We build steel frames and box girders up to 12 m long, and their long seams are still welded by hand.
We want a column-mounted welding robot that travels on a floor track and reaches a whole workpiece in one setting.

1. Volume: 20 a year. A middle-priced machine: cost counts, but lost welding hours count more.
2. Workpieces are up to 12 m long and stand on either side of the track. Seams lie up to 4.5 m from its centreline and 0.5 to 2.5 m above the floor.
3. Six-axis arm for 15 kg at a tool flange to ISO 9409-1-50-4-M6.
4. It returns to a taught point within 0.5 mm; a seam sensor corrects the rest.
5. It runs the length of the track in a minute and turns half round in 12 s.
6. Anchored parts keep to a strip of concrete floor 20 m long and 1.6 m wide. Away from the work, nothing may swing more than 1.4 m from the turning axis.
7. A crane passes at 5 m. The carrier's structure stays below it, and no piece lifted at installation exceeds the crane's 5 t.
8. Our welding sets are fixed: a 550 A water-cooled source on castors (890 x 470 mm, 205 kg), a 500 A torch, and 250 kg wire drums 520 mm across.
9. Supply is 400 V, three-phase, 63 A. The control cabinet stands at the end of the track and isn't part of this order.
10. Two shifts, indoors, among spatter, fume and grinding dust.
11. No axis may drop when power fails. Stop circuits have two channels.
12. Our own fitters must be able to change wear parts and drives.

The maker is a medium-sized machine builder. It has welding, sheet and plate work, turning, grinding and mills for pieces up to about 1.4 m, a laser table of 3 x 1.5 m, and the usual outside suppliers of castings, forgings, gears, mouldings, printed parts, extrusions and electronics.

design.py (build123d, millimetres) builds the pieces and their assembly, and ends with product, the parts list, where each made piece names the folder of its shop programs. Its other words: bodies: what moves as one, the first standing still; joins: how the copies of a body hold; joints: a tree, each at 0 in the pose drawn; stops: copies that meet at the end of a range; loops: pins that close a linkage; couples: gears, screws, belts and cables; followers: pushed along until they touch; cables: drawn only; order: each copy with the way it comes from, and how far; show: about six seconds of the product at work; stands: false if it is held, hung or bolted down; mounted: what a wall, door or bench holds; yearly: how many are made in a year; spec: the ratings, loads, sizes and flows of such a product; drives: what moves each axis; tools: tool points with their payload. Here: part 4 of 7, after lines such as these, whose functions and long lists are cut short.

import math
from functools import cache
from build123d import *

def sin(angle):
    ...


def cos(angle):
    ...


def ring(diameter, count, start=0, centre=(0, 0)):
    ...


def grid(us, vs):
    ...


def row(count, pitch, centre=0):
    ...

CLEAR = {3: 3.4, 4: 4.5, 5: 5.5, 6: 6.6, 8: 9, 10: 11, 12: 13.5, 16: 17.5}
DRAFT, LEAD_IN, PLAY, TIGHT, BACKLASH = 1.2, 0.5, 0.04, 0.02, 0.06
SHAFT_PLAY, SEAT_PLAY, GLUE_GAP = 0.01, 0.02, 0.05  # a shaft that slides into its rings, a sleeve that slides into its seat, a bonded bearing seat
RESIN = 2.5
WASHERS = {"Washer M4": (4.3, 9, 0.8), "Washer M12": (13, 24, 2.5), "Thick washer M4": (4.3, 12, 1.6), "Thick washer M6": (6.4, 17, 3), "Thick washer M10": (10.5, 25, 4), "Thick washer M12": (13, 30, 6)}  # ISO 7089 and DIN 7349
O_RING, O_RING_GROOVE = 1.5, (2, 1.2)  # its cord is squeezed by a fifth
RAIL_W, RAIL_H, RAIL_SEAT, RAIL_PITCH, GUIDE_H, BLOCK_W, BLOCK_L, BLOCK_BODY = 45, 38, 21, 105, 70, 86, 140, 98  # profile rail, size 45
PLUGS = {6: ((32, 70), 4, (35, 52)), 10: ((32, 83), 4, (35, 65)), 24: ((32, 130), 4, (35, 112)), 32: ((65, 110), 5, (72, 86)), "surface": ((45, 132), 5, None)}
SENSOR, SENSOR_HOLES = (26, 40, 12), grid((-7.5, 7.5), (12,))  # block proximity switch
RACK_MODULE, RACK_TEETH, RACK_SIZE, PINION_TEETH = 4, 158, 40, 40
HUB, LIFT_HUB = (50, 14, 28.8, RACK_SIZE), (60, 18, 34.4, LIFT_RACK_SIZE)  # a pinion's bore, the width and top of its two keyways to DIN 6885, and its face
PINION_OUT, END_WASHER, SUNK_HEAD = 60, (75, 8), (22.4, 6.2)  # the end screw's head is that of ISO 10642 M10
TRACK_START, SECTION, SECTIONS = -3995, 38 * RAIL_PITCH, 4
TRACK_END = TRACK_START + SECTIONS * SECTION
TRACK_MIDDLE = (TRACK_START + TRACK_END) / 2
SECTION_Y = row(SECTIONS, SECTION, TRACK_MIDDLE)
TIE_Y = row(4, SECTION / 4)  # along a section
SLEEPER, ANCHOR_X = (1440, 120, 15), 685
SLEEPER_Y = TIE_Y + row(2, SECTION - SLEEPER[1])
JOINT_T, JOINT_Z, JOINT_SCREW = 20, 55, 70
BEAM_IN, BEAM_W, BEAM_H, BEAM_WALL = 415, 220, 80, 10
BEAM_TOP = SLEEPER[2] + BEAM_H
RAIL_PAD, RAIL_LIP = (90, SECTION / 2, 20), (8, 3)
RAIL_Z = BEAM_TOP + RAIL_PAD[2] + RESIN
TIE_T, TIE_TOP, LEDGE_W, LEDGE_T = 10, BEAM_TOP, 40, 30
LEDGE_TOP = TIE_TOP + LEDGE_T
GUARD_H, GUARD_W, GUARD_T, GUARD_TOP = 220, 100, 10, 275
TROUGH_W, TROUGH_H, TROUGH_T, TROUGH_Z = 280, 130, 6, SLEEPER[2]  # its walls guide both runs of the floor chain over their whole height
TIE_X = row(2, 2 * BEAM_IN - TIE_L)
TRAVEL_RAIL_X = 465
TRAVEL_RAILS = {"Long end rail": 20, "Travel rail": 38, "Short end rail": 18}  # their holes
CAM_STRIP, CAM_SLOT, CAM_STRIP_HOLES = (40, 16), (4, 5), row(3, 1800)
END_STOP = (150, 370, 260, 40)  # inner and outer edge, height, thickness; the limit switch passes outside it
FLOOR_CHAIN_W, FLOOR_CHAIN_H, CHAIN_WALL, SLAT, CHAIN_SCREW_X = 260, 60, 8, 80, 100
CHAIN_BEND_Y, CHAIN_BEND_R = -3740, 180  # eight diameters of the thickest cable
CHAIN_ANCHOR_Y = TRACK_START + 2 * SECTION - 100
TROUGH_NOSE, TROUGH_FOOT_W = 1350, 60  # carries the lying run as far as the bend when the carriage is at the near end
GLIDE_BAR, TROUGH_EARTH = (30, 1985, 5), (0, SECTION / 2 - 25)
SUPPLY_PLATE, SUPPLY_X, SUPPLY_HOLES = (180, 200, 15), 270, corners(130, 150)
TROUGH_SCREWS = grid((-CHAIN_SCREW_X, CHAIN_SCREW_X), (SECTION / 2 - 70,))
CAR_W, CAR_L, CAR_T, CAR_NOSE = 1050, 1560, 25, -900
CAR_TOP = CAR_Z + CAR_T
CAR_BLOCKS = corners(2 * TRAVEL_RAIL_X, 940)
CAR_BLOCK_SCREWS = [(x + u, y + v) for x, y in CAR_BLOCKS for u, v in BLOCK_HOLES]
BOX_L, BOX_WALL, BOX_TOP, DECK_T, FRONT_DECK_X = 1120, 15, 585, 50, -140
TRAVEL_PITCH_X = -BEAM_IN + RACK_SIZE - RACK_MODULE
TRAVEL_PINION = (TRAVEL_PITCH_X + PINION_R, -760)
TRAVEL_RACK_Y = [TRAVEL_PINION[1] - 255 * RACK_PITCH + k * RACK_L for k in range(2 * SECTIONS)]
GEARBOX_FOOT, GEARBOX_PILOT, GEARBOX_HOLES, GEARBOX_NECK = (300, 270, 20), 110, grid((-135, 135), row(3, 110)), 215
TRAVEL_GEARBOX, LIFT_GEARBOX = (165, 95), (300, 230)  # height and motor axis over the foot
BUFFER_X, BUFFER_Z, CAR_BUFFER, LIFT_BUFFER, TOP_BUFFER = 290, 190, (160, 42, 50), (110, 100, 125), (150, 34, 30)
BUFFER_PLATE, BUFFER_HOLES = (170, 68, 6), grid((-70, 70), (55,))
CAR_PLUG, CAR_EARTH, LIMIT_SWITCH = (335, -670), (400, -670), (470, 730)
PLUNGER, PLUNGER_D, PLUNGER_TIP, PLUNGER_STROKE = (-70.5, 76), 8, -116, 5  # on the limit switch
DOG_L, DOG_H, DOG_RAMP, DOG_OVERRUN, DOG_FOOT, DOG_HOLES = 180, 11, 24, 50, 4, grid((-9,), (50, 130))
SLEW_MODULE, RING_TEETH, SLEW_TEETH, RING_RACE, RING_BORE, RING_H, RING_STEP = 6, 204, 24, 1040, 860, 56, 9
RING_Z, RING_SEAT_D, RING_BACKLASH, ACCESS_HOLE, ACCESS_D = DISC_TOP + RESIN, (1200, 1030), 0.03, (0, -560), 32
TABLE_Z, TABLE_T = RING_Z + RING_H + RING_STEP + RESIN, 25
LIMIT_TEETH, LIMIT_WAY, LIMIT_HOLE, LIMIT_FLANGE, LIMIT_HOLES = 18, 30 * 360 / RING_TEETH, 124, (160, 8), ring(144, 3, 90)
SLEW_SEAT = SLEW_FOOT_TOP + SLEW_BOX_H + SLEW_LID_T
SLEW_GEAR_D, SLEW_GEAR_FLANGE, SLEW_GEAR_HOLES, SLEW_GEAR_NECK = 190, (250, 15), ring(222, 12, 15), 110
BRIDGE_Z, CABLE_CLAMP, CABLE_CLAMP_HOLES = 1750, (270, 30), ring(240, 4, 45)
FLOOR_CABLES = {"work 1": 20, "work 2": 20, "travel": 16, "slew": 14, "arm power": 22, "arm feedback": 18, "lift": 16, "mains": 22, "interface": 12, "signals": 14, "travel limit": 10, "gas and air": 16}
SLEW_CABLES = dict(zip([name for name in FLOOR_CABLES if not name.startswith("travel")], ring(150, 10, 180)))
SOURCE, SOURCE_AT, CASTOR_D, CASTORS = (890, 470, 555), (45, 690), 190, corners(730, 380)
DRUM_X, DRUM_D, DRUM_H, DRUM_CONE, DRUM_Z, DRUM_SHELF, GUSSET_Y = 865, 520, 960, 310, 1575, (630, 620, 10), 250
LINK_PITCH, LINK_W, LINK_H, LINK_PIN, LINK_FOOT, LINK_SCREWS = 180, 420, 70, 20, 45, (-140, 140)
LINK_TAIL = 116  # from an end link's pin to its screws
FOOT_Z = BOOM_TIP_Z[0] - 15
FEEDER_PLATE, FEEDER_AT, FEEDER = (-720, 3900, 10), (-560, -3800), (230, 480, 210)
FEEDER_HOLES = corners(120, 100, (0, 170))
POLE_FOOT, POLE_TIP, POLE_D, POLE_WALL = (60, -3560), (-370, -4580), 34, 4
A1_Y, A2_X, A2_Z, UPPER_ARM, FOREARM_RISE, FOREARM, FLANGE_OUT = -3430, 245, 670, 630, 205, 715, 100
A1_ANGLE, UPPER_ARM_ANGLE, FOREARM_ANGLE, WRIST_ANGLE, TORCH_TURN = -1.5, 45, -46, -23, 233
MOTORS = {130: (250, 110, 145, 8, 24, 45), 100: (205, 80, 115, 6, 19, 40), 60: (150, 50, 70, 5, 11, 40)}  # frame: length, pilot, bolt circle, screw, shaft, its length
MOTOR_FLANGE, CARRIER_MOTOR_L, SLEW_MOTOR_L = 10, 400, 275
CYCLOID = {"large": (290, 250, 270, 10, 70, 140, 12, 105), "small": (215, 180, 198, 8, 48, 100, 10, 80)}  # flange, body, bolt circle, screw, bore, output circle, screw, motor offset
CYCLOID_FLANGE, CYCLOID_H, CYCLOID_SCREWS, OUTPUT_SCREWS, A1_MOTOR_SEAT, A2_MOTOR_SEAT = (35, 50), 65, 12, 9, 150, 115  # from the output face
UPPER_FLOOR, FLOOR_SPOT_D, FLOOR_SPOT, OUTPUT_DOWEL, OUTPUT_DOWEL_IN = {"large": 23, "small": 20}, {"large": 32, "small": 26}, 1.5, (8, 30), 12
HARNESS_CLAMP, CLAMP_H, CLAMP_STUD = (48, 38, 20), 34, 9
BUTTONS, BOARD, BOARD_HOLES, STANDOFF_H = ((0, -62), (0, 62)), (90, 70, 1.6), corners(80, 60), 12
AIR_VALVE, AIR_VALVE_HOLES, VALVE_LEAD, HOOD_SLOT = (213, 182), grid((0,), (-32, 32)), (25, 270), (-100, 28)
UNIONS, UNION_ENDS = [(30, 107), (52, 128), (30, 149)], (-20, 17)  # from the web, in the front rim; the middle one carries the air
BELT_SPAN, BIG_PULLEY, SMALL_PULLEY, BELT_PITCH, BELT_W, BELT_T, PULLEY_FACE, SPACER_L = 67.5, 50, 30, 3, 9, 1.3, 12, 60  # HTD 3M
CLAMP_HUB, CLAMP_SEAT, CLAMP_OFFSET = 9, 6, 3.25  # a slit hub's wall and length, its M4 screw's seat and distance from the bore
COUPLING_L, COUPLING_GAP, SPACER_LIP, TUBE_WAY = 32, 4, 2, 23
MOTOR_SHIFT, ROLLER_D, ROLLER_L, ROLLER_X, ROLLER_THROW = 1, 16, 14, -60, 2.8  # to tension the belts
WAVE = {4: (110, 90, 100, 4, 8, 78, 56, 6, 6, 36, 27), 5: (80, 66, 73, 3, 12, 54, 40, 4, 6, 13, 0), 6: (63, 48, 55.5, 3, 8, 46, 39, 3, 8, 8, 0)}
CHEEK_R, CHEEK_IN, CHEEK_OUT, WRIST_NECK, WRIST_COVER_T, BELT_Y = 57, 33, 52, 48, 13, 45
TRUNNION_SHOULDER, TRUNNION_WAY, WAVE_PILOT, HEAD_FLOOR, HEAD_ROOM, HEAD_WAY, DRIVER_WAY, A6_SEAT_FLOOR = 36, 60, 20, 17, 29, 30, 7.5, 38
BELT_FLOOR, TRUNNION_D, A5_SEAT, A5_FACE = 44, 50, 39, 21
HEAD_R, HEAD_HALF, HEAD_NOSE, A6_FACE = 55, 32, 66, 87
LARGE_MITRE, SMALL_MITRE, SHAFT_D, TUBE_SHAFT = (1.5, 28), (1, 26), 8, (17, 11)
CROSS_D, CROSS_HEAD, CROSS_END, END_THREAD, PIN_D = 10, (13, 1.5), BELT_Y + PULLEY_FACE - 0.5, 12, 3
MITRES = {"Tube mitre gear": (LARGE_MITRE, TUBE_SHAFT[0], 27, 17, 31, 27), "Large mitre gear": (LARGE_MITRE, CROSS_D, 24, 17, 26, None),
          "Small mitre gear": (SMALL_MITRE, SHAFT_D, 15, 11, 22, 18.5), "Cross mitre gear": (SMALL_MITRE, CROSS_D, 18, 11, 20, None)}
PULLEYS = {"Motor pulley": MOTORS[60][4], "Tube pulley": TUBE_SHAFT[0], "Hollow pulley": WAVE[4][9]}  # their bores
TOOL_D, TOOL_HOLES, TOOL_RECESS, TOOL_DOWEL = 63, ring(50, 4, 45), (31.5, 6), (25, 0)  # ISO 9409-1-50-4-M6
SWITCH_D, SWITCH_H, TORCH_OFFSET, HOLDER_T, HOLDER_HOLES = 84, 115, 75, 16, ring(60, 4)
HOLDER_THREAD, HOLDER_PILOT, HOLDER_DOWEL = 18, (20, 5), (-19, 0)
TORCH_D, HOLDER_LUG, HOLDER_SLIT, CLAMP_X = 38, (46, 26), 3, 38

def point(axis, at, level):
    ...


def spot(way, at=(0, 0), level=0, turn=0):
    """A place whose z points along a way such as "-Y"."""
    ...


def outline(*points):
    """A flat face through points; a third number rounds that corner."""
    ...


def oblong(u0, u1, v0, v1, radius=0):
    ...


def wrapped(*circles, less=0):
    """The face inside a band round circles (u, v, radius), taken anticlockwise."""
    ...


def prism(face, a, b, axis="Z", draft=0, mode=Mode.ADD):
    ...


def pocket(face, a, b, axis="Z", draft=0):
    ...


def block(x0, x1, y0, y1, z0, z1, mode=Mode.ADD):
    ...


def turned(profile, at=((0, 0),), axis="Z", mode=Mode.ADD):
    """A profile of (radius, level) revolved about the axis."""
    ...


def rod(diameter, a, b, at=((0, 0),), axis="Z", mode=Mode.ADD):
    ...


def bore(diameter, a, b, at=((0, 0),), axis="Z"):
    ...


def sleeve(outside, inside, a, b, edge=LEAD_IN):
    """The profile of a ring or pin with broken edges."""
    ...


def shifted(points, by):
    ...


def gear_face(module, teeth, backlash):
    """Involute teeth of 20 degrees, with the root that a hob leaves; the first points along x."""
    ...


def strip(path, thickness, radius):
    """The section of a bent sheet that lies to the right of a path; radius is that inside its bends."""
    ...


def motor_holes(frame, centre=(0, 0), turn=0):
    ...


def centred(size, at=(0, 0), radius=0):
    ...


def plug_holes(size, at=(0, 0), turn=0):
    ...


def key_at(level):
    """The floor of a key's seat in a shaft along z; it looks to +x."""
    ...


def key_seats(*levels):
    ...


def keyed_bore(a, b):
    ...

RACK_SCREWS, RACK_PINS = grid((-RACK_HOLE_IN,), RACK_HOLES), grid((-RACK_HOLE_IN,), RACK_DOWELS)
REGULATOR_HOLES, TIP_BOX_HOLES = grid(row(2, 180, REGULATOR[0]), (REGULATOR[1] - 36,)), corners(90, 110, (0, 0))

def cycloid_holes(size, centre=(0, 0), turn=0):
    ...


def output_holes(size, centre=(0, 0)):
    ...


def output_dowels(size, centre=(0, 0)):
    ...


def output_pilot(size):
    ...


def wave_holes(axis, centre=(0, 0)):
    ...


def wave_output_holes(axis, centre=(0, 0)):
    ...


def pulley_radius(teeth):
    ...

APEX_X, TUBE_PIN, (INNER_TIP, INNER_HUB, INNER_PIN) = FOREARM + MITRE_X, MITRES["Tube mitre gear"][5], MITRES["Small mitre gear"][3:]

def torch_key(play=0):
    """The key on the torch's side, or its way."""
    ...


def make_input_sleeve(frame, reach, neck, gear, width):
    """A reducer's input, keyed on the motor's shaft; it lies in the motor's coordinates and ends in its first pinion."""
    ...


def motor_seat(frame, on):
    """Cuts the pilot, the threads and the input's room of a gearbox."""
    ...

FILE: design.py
def gearbox_motor(height):
    return spot("-Y", (0, height), GEARBOX_NECK)


def make_gearbox_case(height, motor_z, hub):
    """A bevel-helical gearbox: its output looks down from the foot, its motor lies along y."""
    w, l, t = GEARBOX_FOOT
    with BuildPart() as part:
        prism(oblong(-w / 2, w / 2, -l / 2, l / 2, 15), 0, t)
        prism(oblong(-118, 118, -l / 2, l / 2, 25), t, height)
        chamfer(part.edges().group_by(Axis.Z)[-1], 12)
        turned(sleeve(150, 0, height - 5, height + 6, 2))
        rod(120, l / 2 - 20, GEARBOX_NECK - 25, [(0, motor_z)], "Y")
        prism(oblong(-66, 66, motor_z - 66, motor_z + 66, 8), GEARBOX_NECK - 25, GEARBOX_NECK, "Y")
        rod(GEARBOX_PILOT, -15, 0)
        bore(CLEAR[12], 0, t, GEARBOX_HOLES)
        bore(hub[0] + 10.1, -15, height - 15)
        bore(180.4, motor_z - 30.2, motor_z + 30.2)
        motor_seat(130, gearbox_motor(motor_z))
        bore(20.1, 80, GEARBOX_NECK, [(0, motor_z)], "Y")
        bore(40.4, 80, 110.2, [(0, motor_z)], "Y")
    return part.part


def output_stub(top, hub):
    """A shaft end with two keys for a pinion, hanging from its shoulder."""
    hole, key, reach, face = hub
    rod(hole - 0.02, top - face + 0.5, top)
    prism(oblong(0.3 - reach, reach - 0.3, 0.01 - key / 2, key / 2 - 0.01), top - face + 2, top - 2)
    bore(10, top - face, top - face + 26)


def make_gearbox_output(height, motor_z, hub, out):
    with BuildPart() as part:
        rod(hub[0] + 10, -out, height - 16)
        rod(180, motor_z - 30, motor_z + 30)
        output_stub(-out, hub)
    return part.part


SLEW_PINION_TOP = RING_Z + RING_H + 1


def make_slew_gear_case():
    flange, t = SLEW_GEAR_FLANGE
    with BuildPart() as part:
        rod(SLEW_GEAR_D, TABLE_Z + 5 - SLEW_SEAT, 0)
        turned([(0, 0), (flange / 2, 0), (flange / 2, t), (95, t), (92, t + 12), (0, t + 12)])
        prism(oblong(-56, 56, -56, 56, 10), t, SLEW_GEAR_NECK)
        bore(CLEAR[10], 0, t, SLEW_GEAR_HOLES)
        bore(70.1, -300, 0)
        bore(150.4, -100.2, 0.2)
        motor_seat(100, spot("-Z", level=SLEW_GEAR_NECK))
        bore(16.1, 0, SLEW_GEAR_NECK)
        bore(40.4, 0, 12.2)
    return part.part


def make_slew_gear_output():
    with BuildPart() as part:
        rod(70, SLEW_PINION_TOP - SLEW_SEAT, 0)
        rod(150, -100, 0)
        output_stub(SLEW_PINION_TOP - SLEW_SEAT, HUB)
    return part.part


CYCLOID_PINION = {"large": 26, "small": 17}


def make_cycloid_input(size, frame, level):
    return make_input_sleeve(frame, level - 55.2, 12, CYCLOID_PINION[size], 4.8)


def make_cycloid_case(size):
    """A hollow cycloidal reducer: its output face lies on z = 0."""
    flange, body, _, screw, cable, _, _, offset = CYCLOID[size]
    (low, high), r = CYCLOID_FLANGE, body / 2 - 12
    with BuildPart() as part:
        turned([(r, 3), (body / 2, 3), (body / 2, low), (flange / 2, low), (flange / 2, high), ((body - PLAY) / 2, high), ((body - PLAY) / 2, CYCLOID_H - 1), (body / 2 - 1, CYCLOID_H),
                (cable / 2, CYCLOID_H), (cable / 2, 56), (r, 56), (r, 44), (r - 8, 36), (r - 8, 22), (r, 14)])
        bore(CLEAR[screw], low, high, cycloid_holes(size))
        bore(12.1, 55, CYCLOID_H, [(offset, 0)])
        bore(CYCLOID_PINION[size] + 0.4, 55, 60.2, [(offset, 0)])
    return part.part


def make_cycloid_output(size):
    _, body, _, _, cable, _, screw, _ = CYCLOID[size]
    r, pilot = body / 2 - 12.05, (output_pilot(size) - PLAY) / 2
    with BuildPart() as part:
        turned([(cable / 2, -5), (pilot - LEAD_IN, -5), (pilot, LEAD_IN - 5), (pilot, 0), (r, 0), (r, 13.95), (r - 8, 21.95), (r - 8, 36.05), (r, 44.05), (r, 55), (cable / 2, 55)])
        bore(screw, 0, 2.2 * screw, output_holes(size))
        bore(OUTPUT_DOWEL[0], 0, OUTPUT_DOWEL_IN, output_dowels(size))
    return part.part


# case: where its flange begins and ends, and its back; the output's depth; the input's end; from the output face
WAVE_LEVELS = {4: (21, 33, 50, 16, 76), 5: (18, 23, 23, 10, BELT_Y - A5_FACE), 6: (3, 21, 48, 12, A6_FACE - INNER_TIP)}


def make_wave_case(axis):
    flange, body, _, screw, _, output, _, _, _, shaft, _ = WAVE[axis]
    low, high, back, depth, _ = WAVE_LEVELS[axis]
    r = output / 2 + 0.05
    with BuildPart() as part:
        turned(sleeve(body - PLAY, 0, 3, back))
        rod(flange, low, high)
        turned([(0, 0), (r, 0), (r, depth / 2 - 1), (r + 1, depth / 2), (r, depth / 2 + 1), (r, depth + 0.1), (0.4 * body, depth + 0.1), (0.4 * body, back - 3), (shaft / 2 + 0.05, back - 3), (shaft / 2 + 0.05, back), (0, back)], mode=Mode.SUBTRACT)
        bore(CLEAR[screw], low, high, wave_holes(axis))
        if axis == 6:
            bore(6, low, low + 8, wave_holes(axis))
    return part.part


def make_wave_output(axis):
    """The crossed roller's inner ring with the flexspline's cup."""
    _, body, _, _, _, output, _, screw, _, _, hollow = WAVE[axis]
    _, _, back, depth, _ = WAVE_LEVELS[axis]
    r, pilot, cup = output / 2, ((hollow + 11 if hollow else WAVE_PILOT) - PLAY) / 2, 0.4 * body - 0.1
    with BuildPart() as part:
        turned([(hollow / 2, -3.5), (pilot, -3.5), (pilot, 0), (r, 0), (r, depth / 2 - 1), (r + 1, depth / 2), (r, depth / 2 + 1), (r, depth), (cup, depth), (cup, back - 3.5), (cup - 1, back - 3.5), (cup - 1, depth), (hollow / 2, depth)])
        bore(screw, 0, depth - 1, wave_output_holes(axis))
    return part.part


def make_wave_input(axis):
    _, body, *_, shaft, hollow = WAVE[axis]
    _, _, back, depth, end = WAVE_LEVELS[axis]
    r, plug = shaft / 2, 0.4 * body - 1.3
    with BuildPart() as part:
        turned([(hollow / 2, depth + 0.2), (r, depth + 0.2), (r, back - 10), (plug, back - 10), (plug, back - 3.2), (r, back - 3.2), (r, end - LEAD_IN), (r - LEAD_IN, end), (hollow / 2, end)])
        if axis == 5:  # it ends as a cross shaft does
            turned(sleeve(CROSS_D - SHAFT_PLAY, 0, back, CROSS_END - A5_FACE))
            key_seats(end + PULLEY_FACE / 2)
            bore(4, CROSS_END - A5_FACE - END_THREAD, CROSS_END - A5_FACE)
        if axis == 6:
            bore(PIN_D, -r, r, [(0, A6_FACE - INNER_PIN)], "Y")
    return part.part


def clamp_hub(hole, level):
    """A slit hub from a level up; its screw lies along x, and draws it shut with 13 N m of grip on a shaft of 11."""
    r, top, screw = hole / 2 + CLAMP_HUB, level + CLAMP_HUB, [clamp_screw_at(hole, level)]
    rod(2 * r, level, top)
    bore(hole, level, top)
    block(-0.75, 0.75, 0, r, level, top, Mode.SUBTRACT)
    block(CLAMP_SEAT, r, screw[0][0] - 4, r, level, top, Mode.SUBTRACT)
    bore(CLEAR[4], 0, r, screw, "X")
    bore(4, -r, 0, screw, "X")


def clamp_screw_at(hole, level):
    return hole / 2 + CLAMP_OFFSET, level + CLAMP_HUB / 2


def toothed_wheel(teeth):
    r = pulley_radius(teeth)
    prism(outline(*[(q * cos(a), q * sin(a)) for k in range(teeth) for q, f in ((r, 0), (r, 0.35), (r - 1.2, 0.5), (r - 1.2, 0.85)) for a in [(k + f) * 360 / teeth]]), 1, PULLEY_FACE - 1)
    rod(2 * r + 4, 0, 1)
    rod(2 * r + 4, PULLEY_FACE - 1, PULLEY_FACE)


def make_pulley(hole):
    with BuildPart() as part:
        toothed_wheel(BIG_PULLEY)
        bore(hole, 0, PULLEY_FACE)
        clamp_hub(hole, PULLEY_FACE)
        block(-hole - CLAMP_HUB, hole + CLAMP_HUB, 0, hole + CLAMP_HUB, PULLEY_FACE, PULLEY_FACE + 0.6, Mode.SUBTRACT)  # frees the hub's jaws from the wheel
    return part.part


def make_wrist_pulley():
    with BuildPart() as part:
        toothed_wheel(SMALL_PULLEY)
        keyed_bore(0, PULLEY_FACE)
    return part.part


def make_belt(teeth, span):
    r = pulley_radius(teeth)
    with BuildPart() as part:  # its teeth are left off
        prism(wrapped((0, 0, r + BELT_T), (span, 0, r + BELT_T)) - wrapped((0, 0, r), (span, 0, r)), (PULLEY_FACE - BELT_W) / 2, (PULLEY_FACE + BELT_W) / 2)
    return part.part


def make_tension_hub():
    """An eccentric: turned about its screw, it pushes the roller into the belt."""
    with BuildPart() as part:
        turned([(0, 0), (7, 0), (7, 1), (6, 1), (6, ROLLER_L - 1), (7, ROLLER_L - 1), (7, ROLLER_L), (0, ROLLER_L)])
        bore(4.2, 0, ROLLER_L, [(0, ROLLER_THROW)])
    return part.part


def make_tension_roller():
    with BuildPart() as part:
        turned(sleeve(ROLLER_D, 12.06, 1.1, ROLLER_L - 1.1, 0.2))
    return part.part


def make_mitre_gear(name):
    """Straight teeth on a 45 degree cone whose apex is the origin; the nose of its hub bears on an inner ring, a spacer or a bush."""
    (m, teeth), hole, hub, front, end, pin = MITRES[name]
    r, toe, k = m * teeth / 2, 0.73, cos(45)
    flank = [(-1.35, 0.9), (-0.5, 0.84), (0, 0.72), (0.5, 0.53), (1, 0.28)]
    heel = [Vector(r + h * m * k, side * w * m, r - h * m * k) for side in (1, -1) for h, w in flank[::side]]
    tooth = Solid.make_loft([Wire.make_polygon([p * f for p in heel]) for f in (toe, 1)], ruled=True)
    root = (r - 1.2 * m * k, r + 1.2 * m * k)
    with BuildPart() as part:
        turned([(0, front), (sum(root) * toe - front, front), (root[0] * toe - 0.05, root[1] * toe - 0.05), (root[0] + 0.05, root[1] + 0.05), (root[0] - 0.5, root[1] + 0.6), (hub / 2, root[1] + 0.6), (hub / 2, end - 0.3), (hole / 2 + 1.8, end - 0.3), (hole / 2 + 1.8, end), (0, end)])
        add([Rot(0, 0, j * 360 / teeth) * tooth for j in range(teeth)])
        if pin:
            bore(hole, 0, end)
            bore(PIN_D, -hub, hub, [(0, pin)], "X")
        else:
            keyed_bore(0, end)
    return part.part


COUPLING_HUBS = ((MOTORS[60][4], 0), (SHAFT_D, COUPLING_L - CLAMP_HUB))


def make_coupling():
    with BuildPart() as part:  # the folds of its bellows are left off
        rod(18, CLAMP_HUB, COUPLING_L - CLAMP_HUB)
        bore(15, CLAMP_HUB, COUPLING_L - CLAMP_HUB)
        for hole, level in COUPLING_HUBS:
            clamp_hub(hole, level)
    return part.part


# ================================================================ bought: chains, electrics and welding gear
def make_chain_link(tail=0):
    """A link of the open lift chain, from its outer to its inner eyes; an end link has a foot in place of the one (-1) or the other (1)."""
    h, w, p = LINK_H / 2, LINK_W / 2, LINK_PITCH
    with BuildPart() as part:
        for way in (1, -1):
            prism(outline((h + 15, -h), (p - h - 15, -h), (p - h - 1, 0), (p - h - 15, h), (h + 15, h), (h + 1, 0)), way * (w - 16.3), way * w, "X")
            if tail >= 0:
                prism(outline((-h, -h, h - 1), (p / 2, -h), (p / 2, h), (-h, h, h - 1)), way * (w - 8), way * w, "X")
                bore(LINK_PIN + 0.3, way * (w - 8), way * w, axis="X")
            if tail <= 0:
                prism(outline((p / 2, -h), (p + h, -h, h - 1), (p + h, h, h - 1), (p / 2, h)), way * (w - 16.3), way * (w - 8.3), "X")
                bore(LINK_PIN, way * (w - 16.3), way * w, [(p, 0)], "X")
        for way in (1, -1):
            block(8 - w, w - 8, p / 2 - 14, p / 2 + 14, way * (h - 8), way * h)
        if tail:
            foot = LINK_TAIL if tail > 0 else p - LINK_TAIL
            block(8 - w, w - 8, foot - 14, foot + 14, -LINK_FOOT, 8 - h)
            bore(CLEAR[6], -LINK_FOOT, 0, grid(LINK_SCREWS, (foot,)))
    return part.part


def make_chain_pin():
    r = LINK_PIN / 2 + 0.04
    with BuildPart() as part:
        turned([(0, -16.3), (LINK_PIN / 2 - 1, -16.3), (r, -15.3), (r, 0.2), (15, 0.2), (14, 2.5), (0, 2.5)])
    return part.part


def slatted(path):
    """The floor chain's body along a path of (y, z) on its underside, with a joint between its slats."""
    w, line = FLOOR_CHAIN_W / 2, Wire.make_polygon([(0, *p) for p in path], close=False)
    prism(strip(path, FLOOR_CHAIN_H, 0), -w, w, "X")
    pocket((strip(path, FLOOR_CHAIN_H - CHAIN_WALL, 0) - strip(path, CHAIN_WALL, 0)).face(), CHAIN_WALL - w, w - CHAIN_WALL, "X")
    joints = [(line.position_at(s / line.length), line.tangent_at(s / line.length)) for s in range(SLAT, int(line.length) - 20, SLAT)]
    with Locations(*[Location(Plane(at, (1, 0, 0), Vector(0, way.Z, -way.Y))) for at, way in joints]):
        block(-w, w, -2.5, 2.5, FLOOR_CHAIN_H - 6, FLOOR_CHAIN_H + 6, Mode.SUBTRACT)


def floor_lane(name):
    """The lines lie side by side across the floor chain, with equal gaps."""
    sizes, k, room = list(FLOOR_CABLES.values()), list(FLOOR_CABLES).index(name), FLOOR_CHAIN_W - 2 * CHAIN_WALL
    return (k + 1) * (room - sum(sizes)) / (len(sizes) + 1) + sum(sizes[:k]) + sizes[k] / 2 - room / 2


CHAIN_BED, DECK_TOP = TROUGH_Z + TROUGH_T, CAR_TOP + DECK_T
CHAIN_ANCHORS = shifted(TROUGH_SCREWS, (0, SECTION_Y[1]))
CHAIN_DECK_SCREWS = grid((-CHAIN_SCREW_X, CHAIN_SCREW_X), (70 - CAR_L / 2,))
CHAIN_GLIDE = CHAIN_BED + FLOOR_CHAIN_H + 1
UPPER_RUN = [(40 - CAR_L / 2, DECK_TOP), (-980, DECK_TOP), (-1500, 225), (-2300, 160), (-2800, 145), (-3050, 170), (-3300, 270),
             *ring(2 * CHAIN_BEND_R - FLOOR_CHAIN_H, 12, 60, (CHAIN_BEND_Y, CHAIN_GLIDE + CHAIN_BEND_R + FLOOR_CHAIN_H / 2))[:8]]


def make_lower_chain_run():
    with BuildPart() as part:
        slatted([(CHAIN_ANCHOR_Y, CHAIN_BED), (CHAIN_BEND_Y, CHAIN_BED)])
        block(CHAIN_WALL - FLOOR_CHAIN_W / 2, FLOOR_CHAIN_W / 2 - CHAIN_WALL, CHAIN_BEND_Y, CHAIN_BEND_Y + 450, CHAIN_BED + CHAIN_WALL, CHAIN_GLIDE, Mode.SUBTRACT)
        block(-FLOOR_CHAIN_W / 2, FLOOR_CHAIN_W / 2, CHAIN_ANCHOR_Y, CHAIN_ANCHOR_Y + 55, CHAIN_BED, CHAIN_BED + 8)
        bore(CLEAR[6], CHAIN_BED, CHAIN_BED + 8, CHAIN_ANCHORS)
    return part.part


def make_upper_chain_run():
    start, top = UPPER_RUN[0][0], DECK_TOP + FLOOR_CHAIN_H
    with BuildPart() as part:
        slatted(UPPER_RUN)
        block(-FLOOR_CHAIN_W / 2, FLOOR_CHAIN_W / 2, start, start + 55, DECK_TOP, DECK_TOP + 8)
        bore(CLEAR[6], DECK_TOP, DECK_TOP + 8, CHAIN_DECK_SCREWS)
        block(-FLOOR_CHAIN_W / 2, FLOOR_CHAIN_W / 2, start - 50, start, top, top + 12)  # the strain relief's bar, with a clamp screw over each line
        turned(sleeve(12, 0, top + 10, top + 24, 1), [(floor_lane(name), start - 25) for name in FLOOR_CABLES])
    return part.part


def make_connector(size):
    """A heavy-duty rectangular connector: socket housing, hood and two locking levers."""
    (u, v), screw, cut_out = PLUGS[size]
    w, l = u / 2 + 7, v / 2
    with BuildPart() as part:
        prism(oblong(-w, w, -l - 6, l + 6, 4), 0, 6)
        prism(oblong(2 - w, w - 2, 9 - l, l - 9, 5), 6, 30)
        prism(oblong(-w, w, 8 - l, l - 8, 5), 30, 88, draft=3)
        for way in (-1, 1):
            block(way * (w - 3), way * (w + 5), 22 - l, l - 22, 16, 42)
        turned(sleeve(30, 0, 86, 108, 2))
        if not cut_out:
            rod(22, -l - 12, l + 12, [(0, 18)], "Y")
        bore(CLEAR[screw], 0, 6, plug_holes(size))
    return part.part


def make_proximity_switch():
    """Its face looks along y."""
    w, l, t = SENSOR
    with BuildPart() as part:
        prism(oblong(-w / 2, w / 2, 0, l, 2), 0, t)
        bore(CLEAR[3], 0, t, SENSOR_HOLES)
    return part.part


def make_slew_limit_switch():
    """Counts the turns of its pinion, and so tells the two ends of a whole turn apart; a third cam marks the zero."""
    diameter, t = LIMIT_FLANGE
    with BuildPart() as part:
        turned(sleeve(diameter, 0, 0, t, 1))
        rod(LIMIT_HOLE - 0.5, -10, 0)
        prism(centred((80, 64), radius=8), t, 75)
        bore(12.1, -10, 40)
        bore(24.4, 19.8, 28.2)
        bore(CLEAR[6], 0, t, LIMIT_HOLES)
    return part.part


def make_slew_limit_pinion():
    with BuildPart() as part:
        prism(gear_face(SLEW_MODULE, LIMIT_TEETH, BACKLASH * SLEW_MODULE), -70, -45)
        rod(12, -45, 39)
        rod(24, 20, 28)
    return part.part


def make_limit_switch():
    with BuildPart() as part:
        block(-40, 40, -18, 18, 0, 8)
        block(-22, 22, -18, 62, 0, 26)
        block(-95, 10, 56, 96, -100, 26)
        bore(PLUNGER_D + 0.1, -100, -90, [PLUNGER])
        bore(PLUNGER_D + 3.2, -90, PLUNGER_STROKE - 86, [PLUNGER])
        bore(CLEAR[6], 0, 8, grid(row(2, 60), (0,)))
    return part.part


def make_switch_plunger():
    r = PLUNGER_D / 2
    with BuildPart() as part:
        turned([(0, PLUNGER_TIP), (0.5, PLUNGER_TIP), (r, PLUNGER_TIP + r - 0.5), (r, -90), (r + 1.5, -90), (r + 1.5, -86), (0, -86)], [PLUNGER])
    return part.part


def make_trip_dog():
    """Its tongue lies in a slot of the cam strip; its ramp lifts the plunger 100 mm before the buffer meets."""
    w, depth = CAM_SLOT[0] - 0.1, CAM_SLOT[1] - 1
    with BuildPart() as part:
        prism(outline((0, -depth), (DOG_L, -depth), (DOG_L, 0), (DOG_L - DOG_RAMP, DOG_H), (0, DOG_H)), -w / 2, w / 2, "X")
        block(-14, 0, 0, DOG_L - DOG_RAMP, 0, DOG_FOOT)
        bore(CLEAR[4], 0, DOG_FOOT, DOG_HOLES)
    return part.part


def make_plug(hole, cap, height=4):
    with BuildPart() as part:
        turned(sleeve(hole + 0.2, 0, -14, 1, 1))
        turned(sleeve(cap, 0, 0, height, height / 4))
    return part.part


def make_pole_collar():
    with BuildPart() as part:  # its halves and their screws are drawn as one
        turned(sleeve(54, POLE_D, -15, 15, 2), axis="X")
        block(-10, 10, -8, 8, -42, -24)
    return part.part


def make_conduit_hanger():
    with BuildPart() as part:  # clip, fork and sheave are drawn as one
        turned(sleeve(34, 20, -12, 12, 1), axis="X")
        block(-12, 12, -3, 3, -70, -14)
        turned([(0, -12), (36, -12), (28, 0), (36, 12), (0, 12)], [(0, -95)], "Y")
    return part.part


def make_window_grommet(window, wall):
    """Lines a cut edge that cables pass; its flange lies on z = 0."""
    u, v = (window[1] - window[0]) / 2, (window[3] - window[2]) / 2
    edge = lambda more: oblong(-u - more, u + more, -v - more, v + more, 10 + more)
    with BuildPart() as part:
        prism(edge(6), 0, 3)
        prism(edge(0.3), -wall - 1, 0)
        pocket(edge(-3), -wall - 1, 3)
    return part.part


def make_round_grommet(hole, wall):
    r = hole / 2
    with BuildPart() as part:
        turned([(r - 3, -wall - 1), (r + 0.3, -wall - 1), (r + 0.3, 0), (r + 6, 0), (r + 6, 3), (r - 3, 3)])
    return part.part


def make_cable_clamp():
    diameter, t = CABLE_CLAMP
    with BuildPart() as part:  # its halves and their rubber inserts are drawn as one
        turned(sleeve(diameter, 80, -t, 0, 2))
        for name, at in SLEW_CABLES.items():
            bore(FLOOR_CABLES[name], -t, 0, [at])
        bore(CLEAR[8], -t, 0, CABLE_CLAMP_HOLES)
    return part.part


def make_harness_clamp(stud):
    """Grips the arm's harness, which runs along x; its boss has a stud or a thread."""
    outside, inside, width = HARNESS_CLAMP
    with BuildPart() as part:  # its halves, their screws and the rubber lining are drawn as one
        rod(13, 0, CLAMP_H)
        block(-7, 7, -outside / 2 - 9, outside / 2 + 9, CLAMP_H - 4, CLAMP_H + 4)
        turned(sleeve(outside, 0, -width / 2, width / 2, 1), [(0, CLAMP_H)], "X")
        bore(inside, -width, width, [(0, CLAMP_H)], "X")
        if stud:
            rod(6, -CLAMP_STUD, 0)
        else:
            bore(6, 0, CLAMP_STUD + 4)
    return part.part


def make_push_button():
    with BuildPart() as part:  # case and plunger are drawn as one
        turned([(0, -34), (11, -34), (11, 0), (15, 0), (15, 9), (12, 11), (11, 11), (11, 8), (0, 8)])
    return part.part


def make_button_nut():
    with BuildPart() as part:
        prism(outline(*ring(30, 8)), -6, 0)
        bore(22, -6, 0)
    return part.part


def make_air_valve():
    """Blows the gas nozzle clean."""
    with BuildPart() as part:
        prism(oblong(-14, 14, -39, 39, 3), 0, 4)
        prism(oblong(-16, 16, -24, 24, 3), 4, 34)
        turned(sleeve(28, 0, 34, 66, 2), [(0, -6)])  # coil
        rod(12, -34, -16, grid((-13, 13), (20,)), "X")  # hose couplings
        bore(CLEAR[4], 0, 4, AIR_VALVE_HOLES)
    return part.part


def make_union():
    """A tube plugs into each end; its hexagon bears on z = 0."""
    inner, outer = UNION_ENDS
    with BuildPart() as part:
        rod(12, -12, 0)
        prism(outline(*ring(16 / cos(30), 6)), 0, 5)
        turned(sleeve(13, 0, 4, outer - 3, 1))
        turned(sleeve(10, 0, inner, outer))
        bore(6, inner, outer)
    return part.part


def make_terminal_box():
    """Where the cabinet's cables end."""
    w = TROUGH_W / 2 - TROUGH_T - 2
    with BuildPart() as part:
        block(-w, w, -25, 20, 0, 6)
        prism(oblong(-w, w, -225, -20, 8), 0, 110)
        bore(CLEAR[6], 0, 6, grid((-CHAIN_SCREW_X, CHAIN_SCREW_X), (0,)))
    return part.part


def supply_foot():
    prism(centred((160, 180), radius=8), 0, 10)
    bore(CLEAR[6], 0, 10, SUPPLY_HOLES)


def make_work_terminal():
    """A copper bar in an insulating case: two sockets take the work return, and two the leads to the workpiece."""
    with BuildPart() as part:
        supply_foot()
        prism(centred((104, 90), radius=6), 10, 75)
        rod(36, -70, 70, grid(row(2, 50), (42,)), "Y")
    return part.part


def make_hose_bulkhead():
    with BuildPart() as part:
        supply_foot()
        block(-45, 45, -15, 15, 10, 65)
        rod(22, -55, 55, grid(row(2, 40), (42,)), "Y")
    return part.part


def make_standoff():
    with BuildPart() as part:
        prism(outline(*ring(6.35, 6)), -STANDOFF_H, 0)
        rod(3, 0, 4)
        bore(3, -STANDOFF_H, 8 - STANDOFF_H)
    return part.part


SOURCE_LOW = CASTOR_D + 45
SOURCE_ROWS, FEEDER_SOCKETS = row(4, 115, SOURCE_LOW + 265), grid(row(4, 50), (140, 85))


def make_power_source():
    l, w, h = SOURCE
    top = SOURCE_LOW + h
    with BuildPart() as part:
        prism(outline((-l / 2, SOURCE_LOW), (l / 2, SOURCE_LOW), (l / 2, top, 10), (25 - l / 2, top, 10), (-l / 2, top - 170)), -w / 2, w / 2, "Y")
        pocket(oblong(25 - w / 2, w / 2 - 25, SOURCE_LOW - 5, top - 50), -l / 2, 36 - l / 2, "X")
        rod(44, l / 2, l / 2 + 45, grid(row(3, 130), SOURCE_ROWS), "X")  # sockets of the leads and hoses
        turned([(14, -6), (26, -6), (26, 6), (14, 6)], [(70 - l / 2, top + 20), (l / 2 - 50, top + 20)], "Y")
    return part.part

def make_source_front():
    l, w, h = SOURCE
    x, top = 36 - l / 2, SOURCE_LOW + h
    with BuildPart() as part:
        prism(oblong(25 - w / 2, w / 2 - 25, SOURCE_LOW, top - 50), x - 18, x, "X")
        for z in row(12, 24, SOURCE_LOW + 165):
            pocket(oblong(-140, 105, z - 6, z + 6), x - 18, x - 6, "X")
        pocket(oblong(-50, 150, top - 195, top - 70, 4), x - 18, x - 14, "X")  # control panel
        prism(oblong(-150, -85, top - 200, top - 135, 4), x - 26, x - 18, "X")
        prism(oblong(-142, -93, top - 174, top - 161, 3), x - 44, x - 26, "X")  # main switch
    return part.part


def make_source_castor():
    r = CASTOR_D / 2
    with BuildPart() as part:  # the chocked wheel and its fork are drawn as one
        turned([(0, -16), (0.55 * r, -16), (0.6 * r, -24), (r - 10, -24), (r, -12), (r, 12), (r - 10, 24), (0.6 * r, 24), (0.55 * r, 16), (0, 16)], [(0, r)], "Y")
        rod(20, -34, 34, [(0, r)], "Y")
        for way in (-1, 1):
            prism(outline((-18, r - 18, 8), (18, r - 18, 8), (50, SOURCE_LOW), (-50, SOURCE_LOW)), way * 27, way * 32, "Y")
        block(-50, 50, -40, 40, SOURCE_LOW - 8, SOURCE_LOW)
    return part.part


def make_wire_drum():
    r = DRUM_D / 2
    with BuildPart() as part:
        turned([(0, 0), (r + 3, 0), (r + 3, 20), (r, 22), (r, DRUM_H - 22), (r + 3, DRUM_H - 20), (r + 3, DRUM_H), (r - 6, DRUM_H), (r - 6, 500), (160, 500), (160, 10), (0, 10)])
        pocket(oblong(50, 85, DRUM_H - 420, DRUM_H - 90, 10), -r - 5, -200, "Y")  # window on the wire's level
    return part.part


def make_drum_hood():
    r = DRUM_D / 2
    with BuildPart() as part:
        turned([(r + 3.2, -18), (r + 7, -18), (r + 7, 4), (r - 4, 8), (80, DRUM_CONE), (10, DRUM_CONE), (10, DRUM_CONE - 4), (77, DRUM_CONE - 4), (r - 7, 0), (r + 3.2, 0)])
    return part.part


def make_helper_drive():
    with BuildPart() as part:
        block(-82, 82, -30, 30, 0, 6)
        prism(oblong(-58, 58, -50, 50, 8), 6, 165)
        turned(sleeve(70, 0, -130, -48, 3), [(10, 75)], "Y")
        rod(26, 165, 195)
        bore(CLEAR[6], 0, 6, grid(row(2, 140), (0,)))
    return part.part


def make_wire_feeder():
    w, l, h = FEEDER
    with BuildPart() as part:
        prism(outline((-l / 2, 0), (l / 2, 0), (l / 2, h, 15), (60 - l / 2, h, 15), (-l / 2, h - 70, 15)), -w / 2, w / 2, "X")
        prism(oblong(30 - l / 2, 60, 40, h - 25, 8), -w / 2 - 14, -w / 2, "X")  # lid over the feed rolls
        turned(sleeve(95, 0, -w / 2 - 70, -w / 2 + 5, 4), [(150, 90)], "X")  # feed motor
        prism(oblong(-215, -60, 70, h + 60, 6), w / 2 - 5, w / 2 + 75, "X")  # valve box
        rod(56, -l / 2 - 45, -l / 2, [(-55, 62)], "Y")  # torch socket
        rod(22, l / 2, l / 2 + 25, FEEDER_SOCKETS, "Y")
        bore(8, 0, 16, FEEDER_HOLES)
    return part.part


def make_gas_regulator():
    with BuildPart() as part:
        block(-105, 105, -45, 45, 0, 6)
        turned(sleeve(120, 0, -70, 70, 6), [(10, 70)], "X")
        block(-50, 50, -40, 40, 6, 30)
        rod(70, -125, -70, [(10, 70)], "X")
        block(-35, 55, 40, 150, 20, 100)
        turned(sleeve(64, 0, 100, 125, 3), [(10, 110)])
        bore(CLEAR[6], 0, 6, grid(row(2, 180), (-36,)))
    return part.part


def make_sensor_box():
    with BuildPart() as part:
        block(-56, 56, -66, 66, 0, 6)
        prism(oblong(-62, 62, -44, 44, 6), 6, 300)
        turned(sleeve(56, 0, -70, -40, 3), grid((0,), (90, 230)), "Y")
        bore(CLEAR[6], 0, 6, TIP_BOX_HOLES)
    return part.part


def make_balancer():
    with BuildPart() as part:
        rod(8, -20, POLE_D + 11)
        turned([(0, -70), (9, -70), (9, 0), (0, 0)])
        turned([(0, -32), (45, -32), (62, -18), (62, 18), (45, 32), (0, 32)], [(0, -125)], "Y")
        rod(16, -205, -180)
    return part.part


def make_collision_switch():
    """Insulates the torch, and stops the robot when the torch is pushed aside."""
    r = SWITCH_D / 2
    with BuildPart() as part:
        turned([(0, -5), (TOOL_RECESS[0] / 2 - 0.02, -5), (TOOL_RECESS[0] / 2 - 0.02, 0), (35, 0), (35, 10), (18, 10), (18, 38), (r, 44), (r, 78), (r - 2, 79), (r, 80), (r, SWITCH_H - 6), (r - 6, SWITCH_H), (0, SWITCH_H)])
        bore(CLEAR[6], 0, 10, TOOL_HOLES)
        bore(6.03, 0, 7, [TOOL_DOWEL])
        bore(12, 30, SWITCH_H, TOOL_HOLES)
        bore(6, SWITCH_H - HOLDER_THREAD, SWITCH_H, HOLDER_HOLES)
        bore(6, SWITCH_H - 6, SWITCH_H, [HOLDER_DOWEL])
        turned(sleeve(HOLDER_PILOT[0] - PLAY, 0, SWITCH_H - 1, SWITCH_H + HOLDER_PILOT[1]))
    return part.part


TORCH_NECK, TORCH_BEND, TORCH_REACH = (110, 150), 58, 125


def make_torch_body():
    with BuildPart() as part:
        turned([(0, -120), (17, -120), (TORCH_D / 2, -20), (TORCH_D / 2, HOLDER_T), (15, HOLDER_T), (15, 60), (0, 60)])
        prism(torch_key(PLAY), HOLDER_T / 2 + 1, HOLDER_T)
    return part.part


def make_torch_nut():
    with BuildPart() as part:
        turned([(15, HOLDER_T), (24, HOLDER_T), (24, 100), (18, TORCH_NECK[0]), (0, TORCH_NECK[0]), (0, 60), (15, 60)])
    return part.part


def torch_neck_path():
    start, knee = Vector(0, 0, TORCH_NECK[0]), Vector(0, 0, TORCH_NECK[1] + 25)
    return [start, knee, knee + Vector(sin(TORCH_BEND), 0, cos(TORCH_BEND)) * (TORCH_REACH + 30)]


def make_torch_neck():
    start, knee, tip = torch_neck_path()
    with BuildPart() as part:
        with BuildLine():
            FilletPolyline(start, knee, tip, radius=60)
        with BuildSketch(Plane.XY.offset(start.Z)):
            Circle(10)
        sweep()
        with Locations(Location(Plane(tip, (0, 1, 0), tip - knee))):
            turned([(0, -75), (14, -75), (14, -18), (11, 2), (8, 2), (8, -4), (0, -4)])  # gas nozzle
    return part.part


# ================================================================ where every copy stands
PLACES, BODY_OF, SCREWS = {}, {}, {}


def place(name, body, *places):
    """Notes copies of a piece on a body, and gives their names."""
    names = []
    for at in places or [Location()]:
        PLACES.setdefault(name, []).append(at)
        names.append(f"{name}-{len(PLACES[name])}")
        BODY_OF[names[-1]] = body
    return names


def screws(body, size, length, way, points, level, frame=Location(), kind="Cap"):
    """Screws whose heads look along a way and bear at a level."""
    name = f"{kind} screw M{size}x{length}"
    SCREWS[name] = f"{dict(Cap='ISO4762', Button='ISO7380', Set='ISO4026', Countersunk='ISO10642')[kind]} M{size}x{length}"
    return place(name, body, *[frame * spot(way, p, level) for p in points])


def placed(copy):
    name, _, number = copy.rpartition("-")
    return PLACES[name][int(number) - 1]


def together(lists):
    return [copy for some in lists for copy in some]


def world(frame, *p):
    return [round(v, 3) for v in (frame * Pos(*p)).position]


def toward(frame, way):
    return [round(v, 6) for v in (frame * Pos(point(way[1], (0, 0), 1 if way[0] == "+" else -1))).position - frame.position]


def moved(frame, *step):
    return [round(v, 3) for v in (frame * Pos(*step)).position - frame.position]


HERE, TURNED = Location(), Rot(0, 0, 180)
ARM = Location(Plane((0, A1_Y, FOOT_Z), (0, -1, 0), (0, 0, -1)))
TURRET = ARM * Rot(0, 0, A1_ANGLE)
UPPER = TURRET * Pos(A2_X, 0, A2_Z) * Rot(0, -UPPER_ARM_ANGLE, 0)
ELBOW = UPPER * Pos(UPPER_ARM, 0, 0) * Rot(0, UPPER_ARM_ANGLE - FOREARM_ANGLE, 0)
FORE = ELBOW * Pos(0, 0, FOREARM_RISE)
WRIST = FORE * Pos(FOREARM, 0, 0)
HEAD = WRIST * Rot(0, -WRIST_ANGLE, 0)
FLANGE = HEAD * spot("+X", level=FLANGE_OUT, turn=TORCH_TURN)
JOINS = []


def join(kind, *pairs):
    """Joins copies pair by pair; a single copy is joined to all of the other list."""
    for a, b in pairs:
        JOINS.extend([p, q, kind] for p, q in zip(a * len(b) if len(a) == 1 else a, b * len(a) if len(b) == 1 else b))


def motor(name, body, rotor_body, frame, at, length=20):
    """A servo on its seat: the case, the rotor, and the four screws."""
    return place(name, body, at) + place(name + " rotor", rotor_body, at), screws(body, MOTORS[frame][3], length, "-Z", motor_holes(frame), -MOTOR_FLANGE, at)


def washed_screws(body, size, length, way, points, level, frame=HERE, washer="Washer", kind="Cap"):
    """Washers that lie at a level, and the screws on them."""
    name = f"{washer} M{size}"
    washers = place(name, body, *[frame * spot(way, p, level) for p in points])
    return washers, [screws(body, size, length, "+Z", [(0, 0)], WASHERS[name][2], placed(under), kind)[0] for under in washers]


def belt_motor(rotor_body, at):
    """A wrist servo that slides on its seat: the unit, its screws and their washers."""
    washers, fixings = washed_screws("elbow", 4, 20, "-Z", motor_holes(60), -MOTOR_FLANGE, at)
    return place("Wrist motor", "elbow", at) + place("Wrist motor rotor", rotor_body, at), fixings, washers


def dowelled(racks, body, seats, holes, depth):
    """The two dowels of each rack, which carry its thrust."""
    pairs = [place("Dowel", body, *[placed(rack) * Pos(*at, 1 - depth) for at in holes]) for rack in racks]
    join("press", *[(pair, [under]) for pair, under in zip(pairs, seats)])
    return together(pairs)


def connector(name, size, body, *places, length=16):
    """Connectors with their screws."""
    return place(name, body, *places), together(screws(body, PLUGS[size][1], length, "+Z", plug_holes(size), 6, at) for at in places)


def proximity_switch(body, at):
    return place("Proximity switch", body, at), screws(body, 3, 20, "+Z", SENSOR_HOLES, SENSOR[2], at)


def grommets(name, body, walls, *places):
    names = place(name, body, *places)
    join("press", (names, walls))
    return names


def resin(name, under, *places):
    """Seats moulded onto the copies under them."""
    names = place(name, BODY_OF[under[0]], *places)
    join("glue", (names, under))
    return names


def middle(window):
    return (window[0] + window[1]) / 2, (window[2] + window[3]) / 2


def pinion(name, body, at, face=RACK_SIZE):
    """A pinion under the shoulder at its place, with its end washer and screw."""
    return (place(name, body, at * Pos(0, 0, -face)), place("End washer", body, at * spot("-Z", level=-face)),
            screws(body, 10, 30, "-Z", [(0, 0)], -face - END_WASHER[1], at, "Countersunk"))


def bearing(number, inner_body, outer_body, at, shaft, housing, outside="press"):
    """Without a shaft, its inner ring is a sliding fit."""
    inner, outer = place(f"Bearing {number} inner ring", inner_body, at), place(f"Bearing {number} outer ring", outer_body, at)
    join("press", (inner, shaft))
    join(outside, (outer, housing))
    return inner + outer


def clamp_screw(body, hole, level, at):
    return screws(body, 4, 16, "+X", [clamp_screw_at(hole, level)], CLAMP_SEAT, at)


def pulley(name, body, at):
    return place(name, body, at), clamp_screw(body, PULLEYS[name], PULLEY_FACE, at)


def wrist_pulley(body, at):
    """A pulley on a shaft across the wrist, with its key, end washer and screw."""
    return (place("Wrist pulley", body, at * Pos(0, 0, BELT_Y)), place("Key", body, at * key_at(BELT_Y + PULLEY_FACE / 2)),
            *washed_screws(body, 4, 12, "+Z", [(0, 0)], BELT_Y + PULLEY_FACE, at, "Thick washer", "Button"))


def mitre(name, body, at):
    """A mitre gear with its key, its cross pin, or its two pins in the tube's wall."""
    _, hole, _, front, end, pin = MITRES[name]
    gear = place(name, body, at)
    if not pin:
        return gear, place("Key", body, at * key_at((front + end) / 2))
    if hole == SHAFT_D:
        pins = place("Cross pin", body, at * spot("+X", (0, pin), -7))
    else:
        pins = place("Tube pin", body, *[at * side * spot("+X", (0, pin), TUBE_SHAFT[1] / 2 + 0.1) for side in (HERE, TURNED)])
    join("press", (gear, pins))
    return gear, pins


def seal(name, housing, at):
    copy = place(name, BODY_OF[housing[0]], at)
    join("press", (copy, housing))
    return copy


def o_ring(name, on, level):
    return place(name, BODY_OF[on[0]], placed(on[0]) * Pos(0, 0, level + O_RING_GROOVE[0] / 2))


def per_section(name, *places):
    """The copies of a piece in each of the track's sections."""
    return [place(name, "track", *[Pos(0, y, 0) * at for at in places]) for y in SECTION_Y]


# ---------------------------------------------------------------- track
SIDES = (HERE, TURNED)
sleepers, ties = per_section("Sleeper", *[Pos(0, y, 0) for y in SLEEPER_Y]), per_section("Cross tie", *[Pos(x, y, 0) for x in TIE_X for y in TIE_Y])
joint_ties = per_section("Joint tie", *[side * Pos(x, (SECTION - JOINT_T) / 2, 0) for side in SIDES for x in TIE_X])
troughs = per_section("Cable trough", Pos(0, 0, TROUGH_Z) * Rot(0, 0, 90))
beams = per_section("Track beam", *[side * Pos(BEAM_IN, 0, SLEEPER[2]) for side in SIDES])
rail_pads = per_section("Rail pad", *[side * Pos(BEAM_IN, y, BEAM_TOP) for side in SIDES for y in row(2, RAIL_PAD[1])])
guards = per_section("Rail guard", *[side * Pos(BEAM_IN + BEAM_W + GUARD_T, 0, GUARD_TOP) * Rot(0, 180, 0) for side in SIDES])
cam_ledges = per_section("Cam ledge", Pos(BEAM_IN - LEDGE_W / 2, 0, TIE_TOP))
RACKS_AT = [Pos(TRAVEL_PITCH_X, y, RAIL_Z) for y in TRAVEL_RACK_Y]
rack_ledges = [place("Rack ledge", "track", *RACKS_AT[2 * k:2 * k + 2]) for k in range(SECTIONS)]
for k in range(SECTIONS):
    join("weld", (sleepers[k][:4] * 2, ties[k]), (beams[k], guards[k]), (troughs[k], sleepers[k] + ties[k] + joint_ties[k]), (cam_ledges[k], ties[k][4:]), (rack_ledges[k], rail_pads[k][:1:-1]))
    for beam, pads, ends in zip(beams[k], (rail_pads[k][:2], rail_pads[k][2:]), (joint_ties[k][1:3], joint_ties[k][::3])):
        join("weld", ([beam], sleepers[k] + ends + pads), (ends, sleepers[k][:3:-1]))
SECTION_JOINTS = [Pos(0, y, 0) for y in row(SECTIONS - 1, SECTION, TRACK_MIDDLE)]
joint_screws = together(screws("track", 16, 40, "-Y", [(x + JOINT_SCREW, JOINT_Z) for x in TIE_X], -JOINT_T, at * side) for at in SECTION_JOINTS for side in SIDES)
joint_dowels = [place("Joint dowel", "track", *[at * spot("+Y", (x, JOINT_Z), -JOINT_T) for x in TIE_X]) for at in SECTION_JOINTS]
join("press", *[(pair, ends[:2]) for pair, ends in zip(joint_dowels, joint_ties)])
end_stops = place("End stop", "track", Pos(0, TRACK_START - END_STOP[3] / 2, 0), *[Pos(0, TRACK_END + END_STOP[3] / 2, 0) * side for side in SIDES])
trough_nose = place("Trough nose", "track", Pos(0, TRACK_START - TROUGH_NOSE / 2, TROUGH_Z) * Rot(0, 0, 90))
trough_foot = place("Trough foot", "track", Pos(0, TRACK_START - TROUGH_NOSE + 2 * TROUGH_FOOT_W, 0))
SUPPLIES = [Pos(x, TRACK_END - JOINT_T - SUPPLY_PLATE[1] / 2, SLEEPER[2] + SUPPLY_PLATE[2]) for x in (-SUPPLY_X, SUPPLY_X)]
supply_plates = place("Supply plate", "track", *[at * Pos(0, 0, -SUPPLY_PLATE[2]) for at in SUPPLIES])
glide_bars = place("Glide bar", "track", *[Pos(0, y, CHAIN_BED + FLOOR_CHAIN_H) * side * Pos(TROUGH_W / 2 - TROUGH_T, 0, 0) * Rot(0, 180, 0) for y in row(3, SECTION / 2, SECTION_Y[2] + SECTION / 4) for side in SIDES])
join("weld", (end_stops, beams[0][:1] + beams[-1]), (end_stops[:1], joint_ties[0][2:3]), (end_stops[1:], joint_ties[-1][1::-1]), (trough_nose, troughs[0] + trough_foot),
     (supply_plates, sleepers[-1][-1:]), (glide_bars[:4], troughs[2]), (glide_bars[4:], troughs[3]))
anchors = together(per_section("Anchor stud", *[Pos(x, y, 0) for x, y in grid((-ANCHOR_X, ANCHOR_X), SLEEPER_Y)]))
RAIL_RUN = ["Long end rail", *["Travel rail"] * (SECTIONS - 1), "Short end rail"]
RAIL_Y = [RAIL_PITCH * (sum(TRAVEL_RAILS[n] for n in RAIL_RUN[:k]) + TRAVEL_RAILS[name] / 2) - SECTIONS * SECTION / 2 for k, name in enumerate(RAIL_RUN)]
travel_rails = together(place(name, "track", Pos(0, TRACK_MIDDLE, RAIL_Z) * side * Pos(TRAVEL_RAIL_X, y, 0)) for side in SIDES for name, y in zip(RAIL_RUN, RAIL_Y))
travel_rail_screws = screws("track", 12, 40, "+Z", grid((-TRAVEL_RAIL_X, TRAVEL_RAIL_X), row(SECTIONS * SECTION // RAIL_PITCH, RAIL_PITCH, TRACK_MIDDLE)), RAIL_Z + RAIL_SEAT)
travel_racks = place("Rack", "track", *RACKS_AT)
rail_resin = resin("Rail resin", together(rail_pads), *[placed(pad) * Pos(TRAVEL_RAIL_X - BEAM_IN, 0, RAIL_Z - BEAM_TOP) for pad in together(rail_pads)])
rack_resin = resin("Rack resin", together(rack_ledges), *RACKS_AT)
travel_rack_screws = together(screws("track", 10, 60, "+Z", RACK_SCREWS, RACK_SIZE, at) for at in RACKS_AT)
travel_rack_dowels = dowelled(travel_racks, "track", together(rack_ledges), RACK_PINS, RAIL_PAD[2] + RESIN)
cam_strips = together(per_section("Cam strip", Pos(BEAM_IN - LEDGE_W / 2, 0, LEDGE_TOP)))
cam_strip_screws = screws("track", 6, 20, "+Z", grid((BEAM_IN - LEDGE_W / 2,), [y + s for y in SECTION_Y for s in CAM_STRIP_HOLES]), LEDGE_TOP + CAM_STRIP[1] - 7)
lower_run = place("Lower chain run", "track")
lower_run_screws = screws("track", 6, 14, "+Z", CHAIN_ANCHORS, CHAIN_BED + 8)
TERMINAL_Y = SECTION_Y[-1] + TROUGH_SCREWS[0][1]
terminal_box = place("Terminal box", "track", Pos(0, TERMINAL_Y, CHAIN_BED))
terminal_box_screws = screws("track", 6, 12, "+Z", shifted(TROUGH_SCREWS, (0, SECTION_Y[-1])), CHAIN_BED + 6)
supplies = place("Work terminal", "track", SUPPLIES[0]) + place("Hose bulkhead", "track", SUPPLIES[1])
supply_screws = together(screws("track", 6, 20, "+Z", SUPPLY_HOLES, 10, at) for at in SUPPLIES)
track_earth = place("Earth screw", "track", Pos(*TROUGH_EARTH, CHAIN_BED) * Pos(0, SECTION_Y[-1], 0))

# ---------------------------------------------------------------- carriage
car_blocks = place("Guide block", "carriage", *[Pos(x, y, RAIL_Z) for x, y in CAR_BLOCKS])
car_plate, car_back, car_portal, rear_deck, front_deck = (place(name, "carriage") for name in ("Carriage plate", "Carriage back", "Carriage portal", "Rear deck", "Front deck"))
car_sides = place("Carriage side", "carriage", *[Pos(x, 0, 0) for x in row(2, CAR_W - BOX_WALL - 8)])
disc_halves = place("Disc half", "carriage", *[side * Pos(0, 0, BOX_TOP) for side in (HERE, TURNED)])
join("weld", (car_plate, car_sides + car_back + car_portal + rear_deck + front_deck), (car_sides, car_back), (car_sides, car_portal), (disc_halves, car_back + car_portal), (disc_halves[:1], car_sides + disc_halves[1:]), (disc_halves[1:], car_sides))
block_resin = resin("Block resin", car_plate, *map(placed, car_blocks))
car_block_screws = screws("carriage", 10, 45, "+Z", CAR_BLOCK_SCREWS, CAR_TOP)
BUFFERS_AT = [spot("-Y", (BUFFER_X, BUFFER_Z), -CAR_L / 2), *[spot("+Y", (x, BUFFER_Z), CAR_L / 2, 180) for x in (BUFFER_X, -BUFFER_X)]]
car_buffers, buffer_plates = (place(name, "carriage", *BUFFERS_AT) for name in ("Carriage buffer", "Buffer plate"))
join("glue", (car_buffers, buffer_plates))
car_buffer_screws = together(screws("carriage", 12, 25, "+Z", BUFFER_HOLES, BUFFER_PLATE[2], at) for at in BUFFERS_AT)
TRAVEL_DRIVE = Pos(*TRAVEL_PINION, CAR_TOP + RESIN)
gearbox_resin = resin("Gearbox resin", car_plate, TRAVEL_DRIVE)
travel_gearbox = place("Travel gearbox", "carriage", TRAVEL_DRIVE) + place("Travel gearbox output", "travel pinion", TRAVEL_DRIVE * TURNED) + place("Travel gearbox input", "travel rotor", TRAVEL_DRIVE * gearbox_motor(TRAVEL_GEARBOX[1]))
travel_gearbox_screws = screws("carriage", 12, 45, "+Z", GEARBOX_HOLES, GEARBOX_FOOT[2], TRAVEL_DRIVE)
travel_pinion = pinion("Rack pinion", "travel pinion", TRAVEL_DRIVE * TURNED * Pos(0, 0, -PINION_OUT))
travel_motor = motor("Carrier motor", "carriage", "travel rotor", 130, TRAVEL_DRIVE * gearbox_motor(TRAVEL_GEARBOX[1]), 25)
upper_run = place("Upper chain run", "carriage")
upper_run_screws = screws("carriage", 6, 20, "+Z", CHAIN_DECK_SCREWS, DECK_TOP + 8)
car_plug, car_plug_screws = connector("Surface connector", "surface", "carriage", Pos(*CAR_PLUG, DECK_TOP))
car_earth = place("Earth screw", "carriage", Pos(*CAR_EARTH, DECK_TOP))
limit_switch = place("Limit switch", "carriage", Pos(*LIMIT_SWITCH, DECK_TOP)) + place("Switch plunger", "plunger", Pos(*LIMIT_SWITCH, DECK_TOP))
TRAVEL = (TRACK_START + CAR_L / 2 + CAR_BUFFER[2], TRACK_END - CAR_L / 2 - CAR_BUFFER[2])
DOG_AT = Pos(LIMIT_SWITCH[0] + PLUNGER[0], LIMIT_SWITCH[1] + PLUNGER[1], LEDGE_TOP + CAM_STRIP[1])
trip_dogs = place("Trip dog", "track", *[DOG_AT * Pos(0, end, 0) * side * Pos(0, -DOG_OVERRUN, 0) for end, side in zip(TRAVEL, (HERE, TURNED))])
dog_screws = [copy for dog in trip_dogs for copy in screws("track", 4, 16, "+Z", DOG_HOLES, DOG_FOOT, placed(dog))]
STRIP_DOG_HOLES = [tuple(world(placed(strip).inverse() * placed(dog), *p, 0)[:2]) for strip, dog in zip((cam_strips[0], cam_strips[-1]), trip_dogs) for p in DOG_HOLES]
limit_switch_screws = screws("carriage", 6, 20, "+Z", grid(row(2, 60, LIMIT_SWITCH[0]), LIMIT_SWITCH[1:]), DECK_TOP + 8)
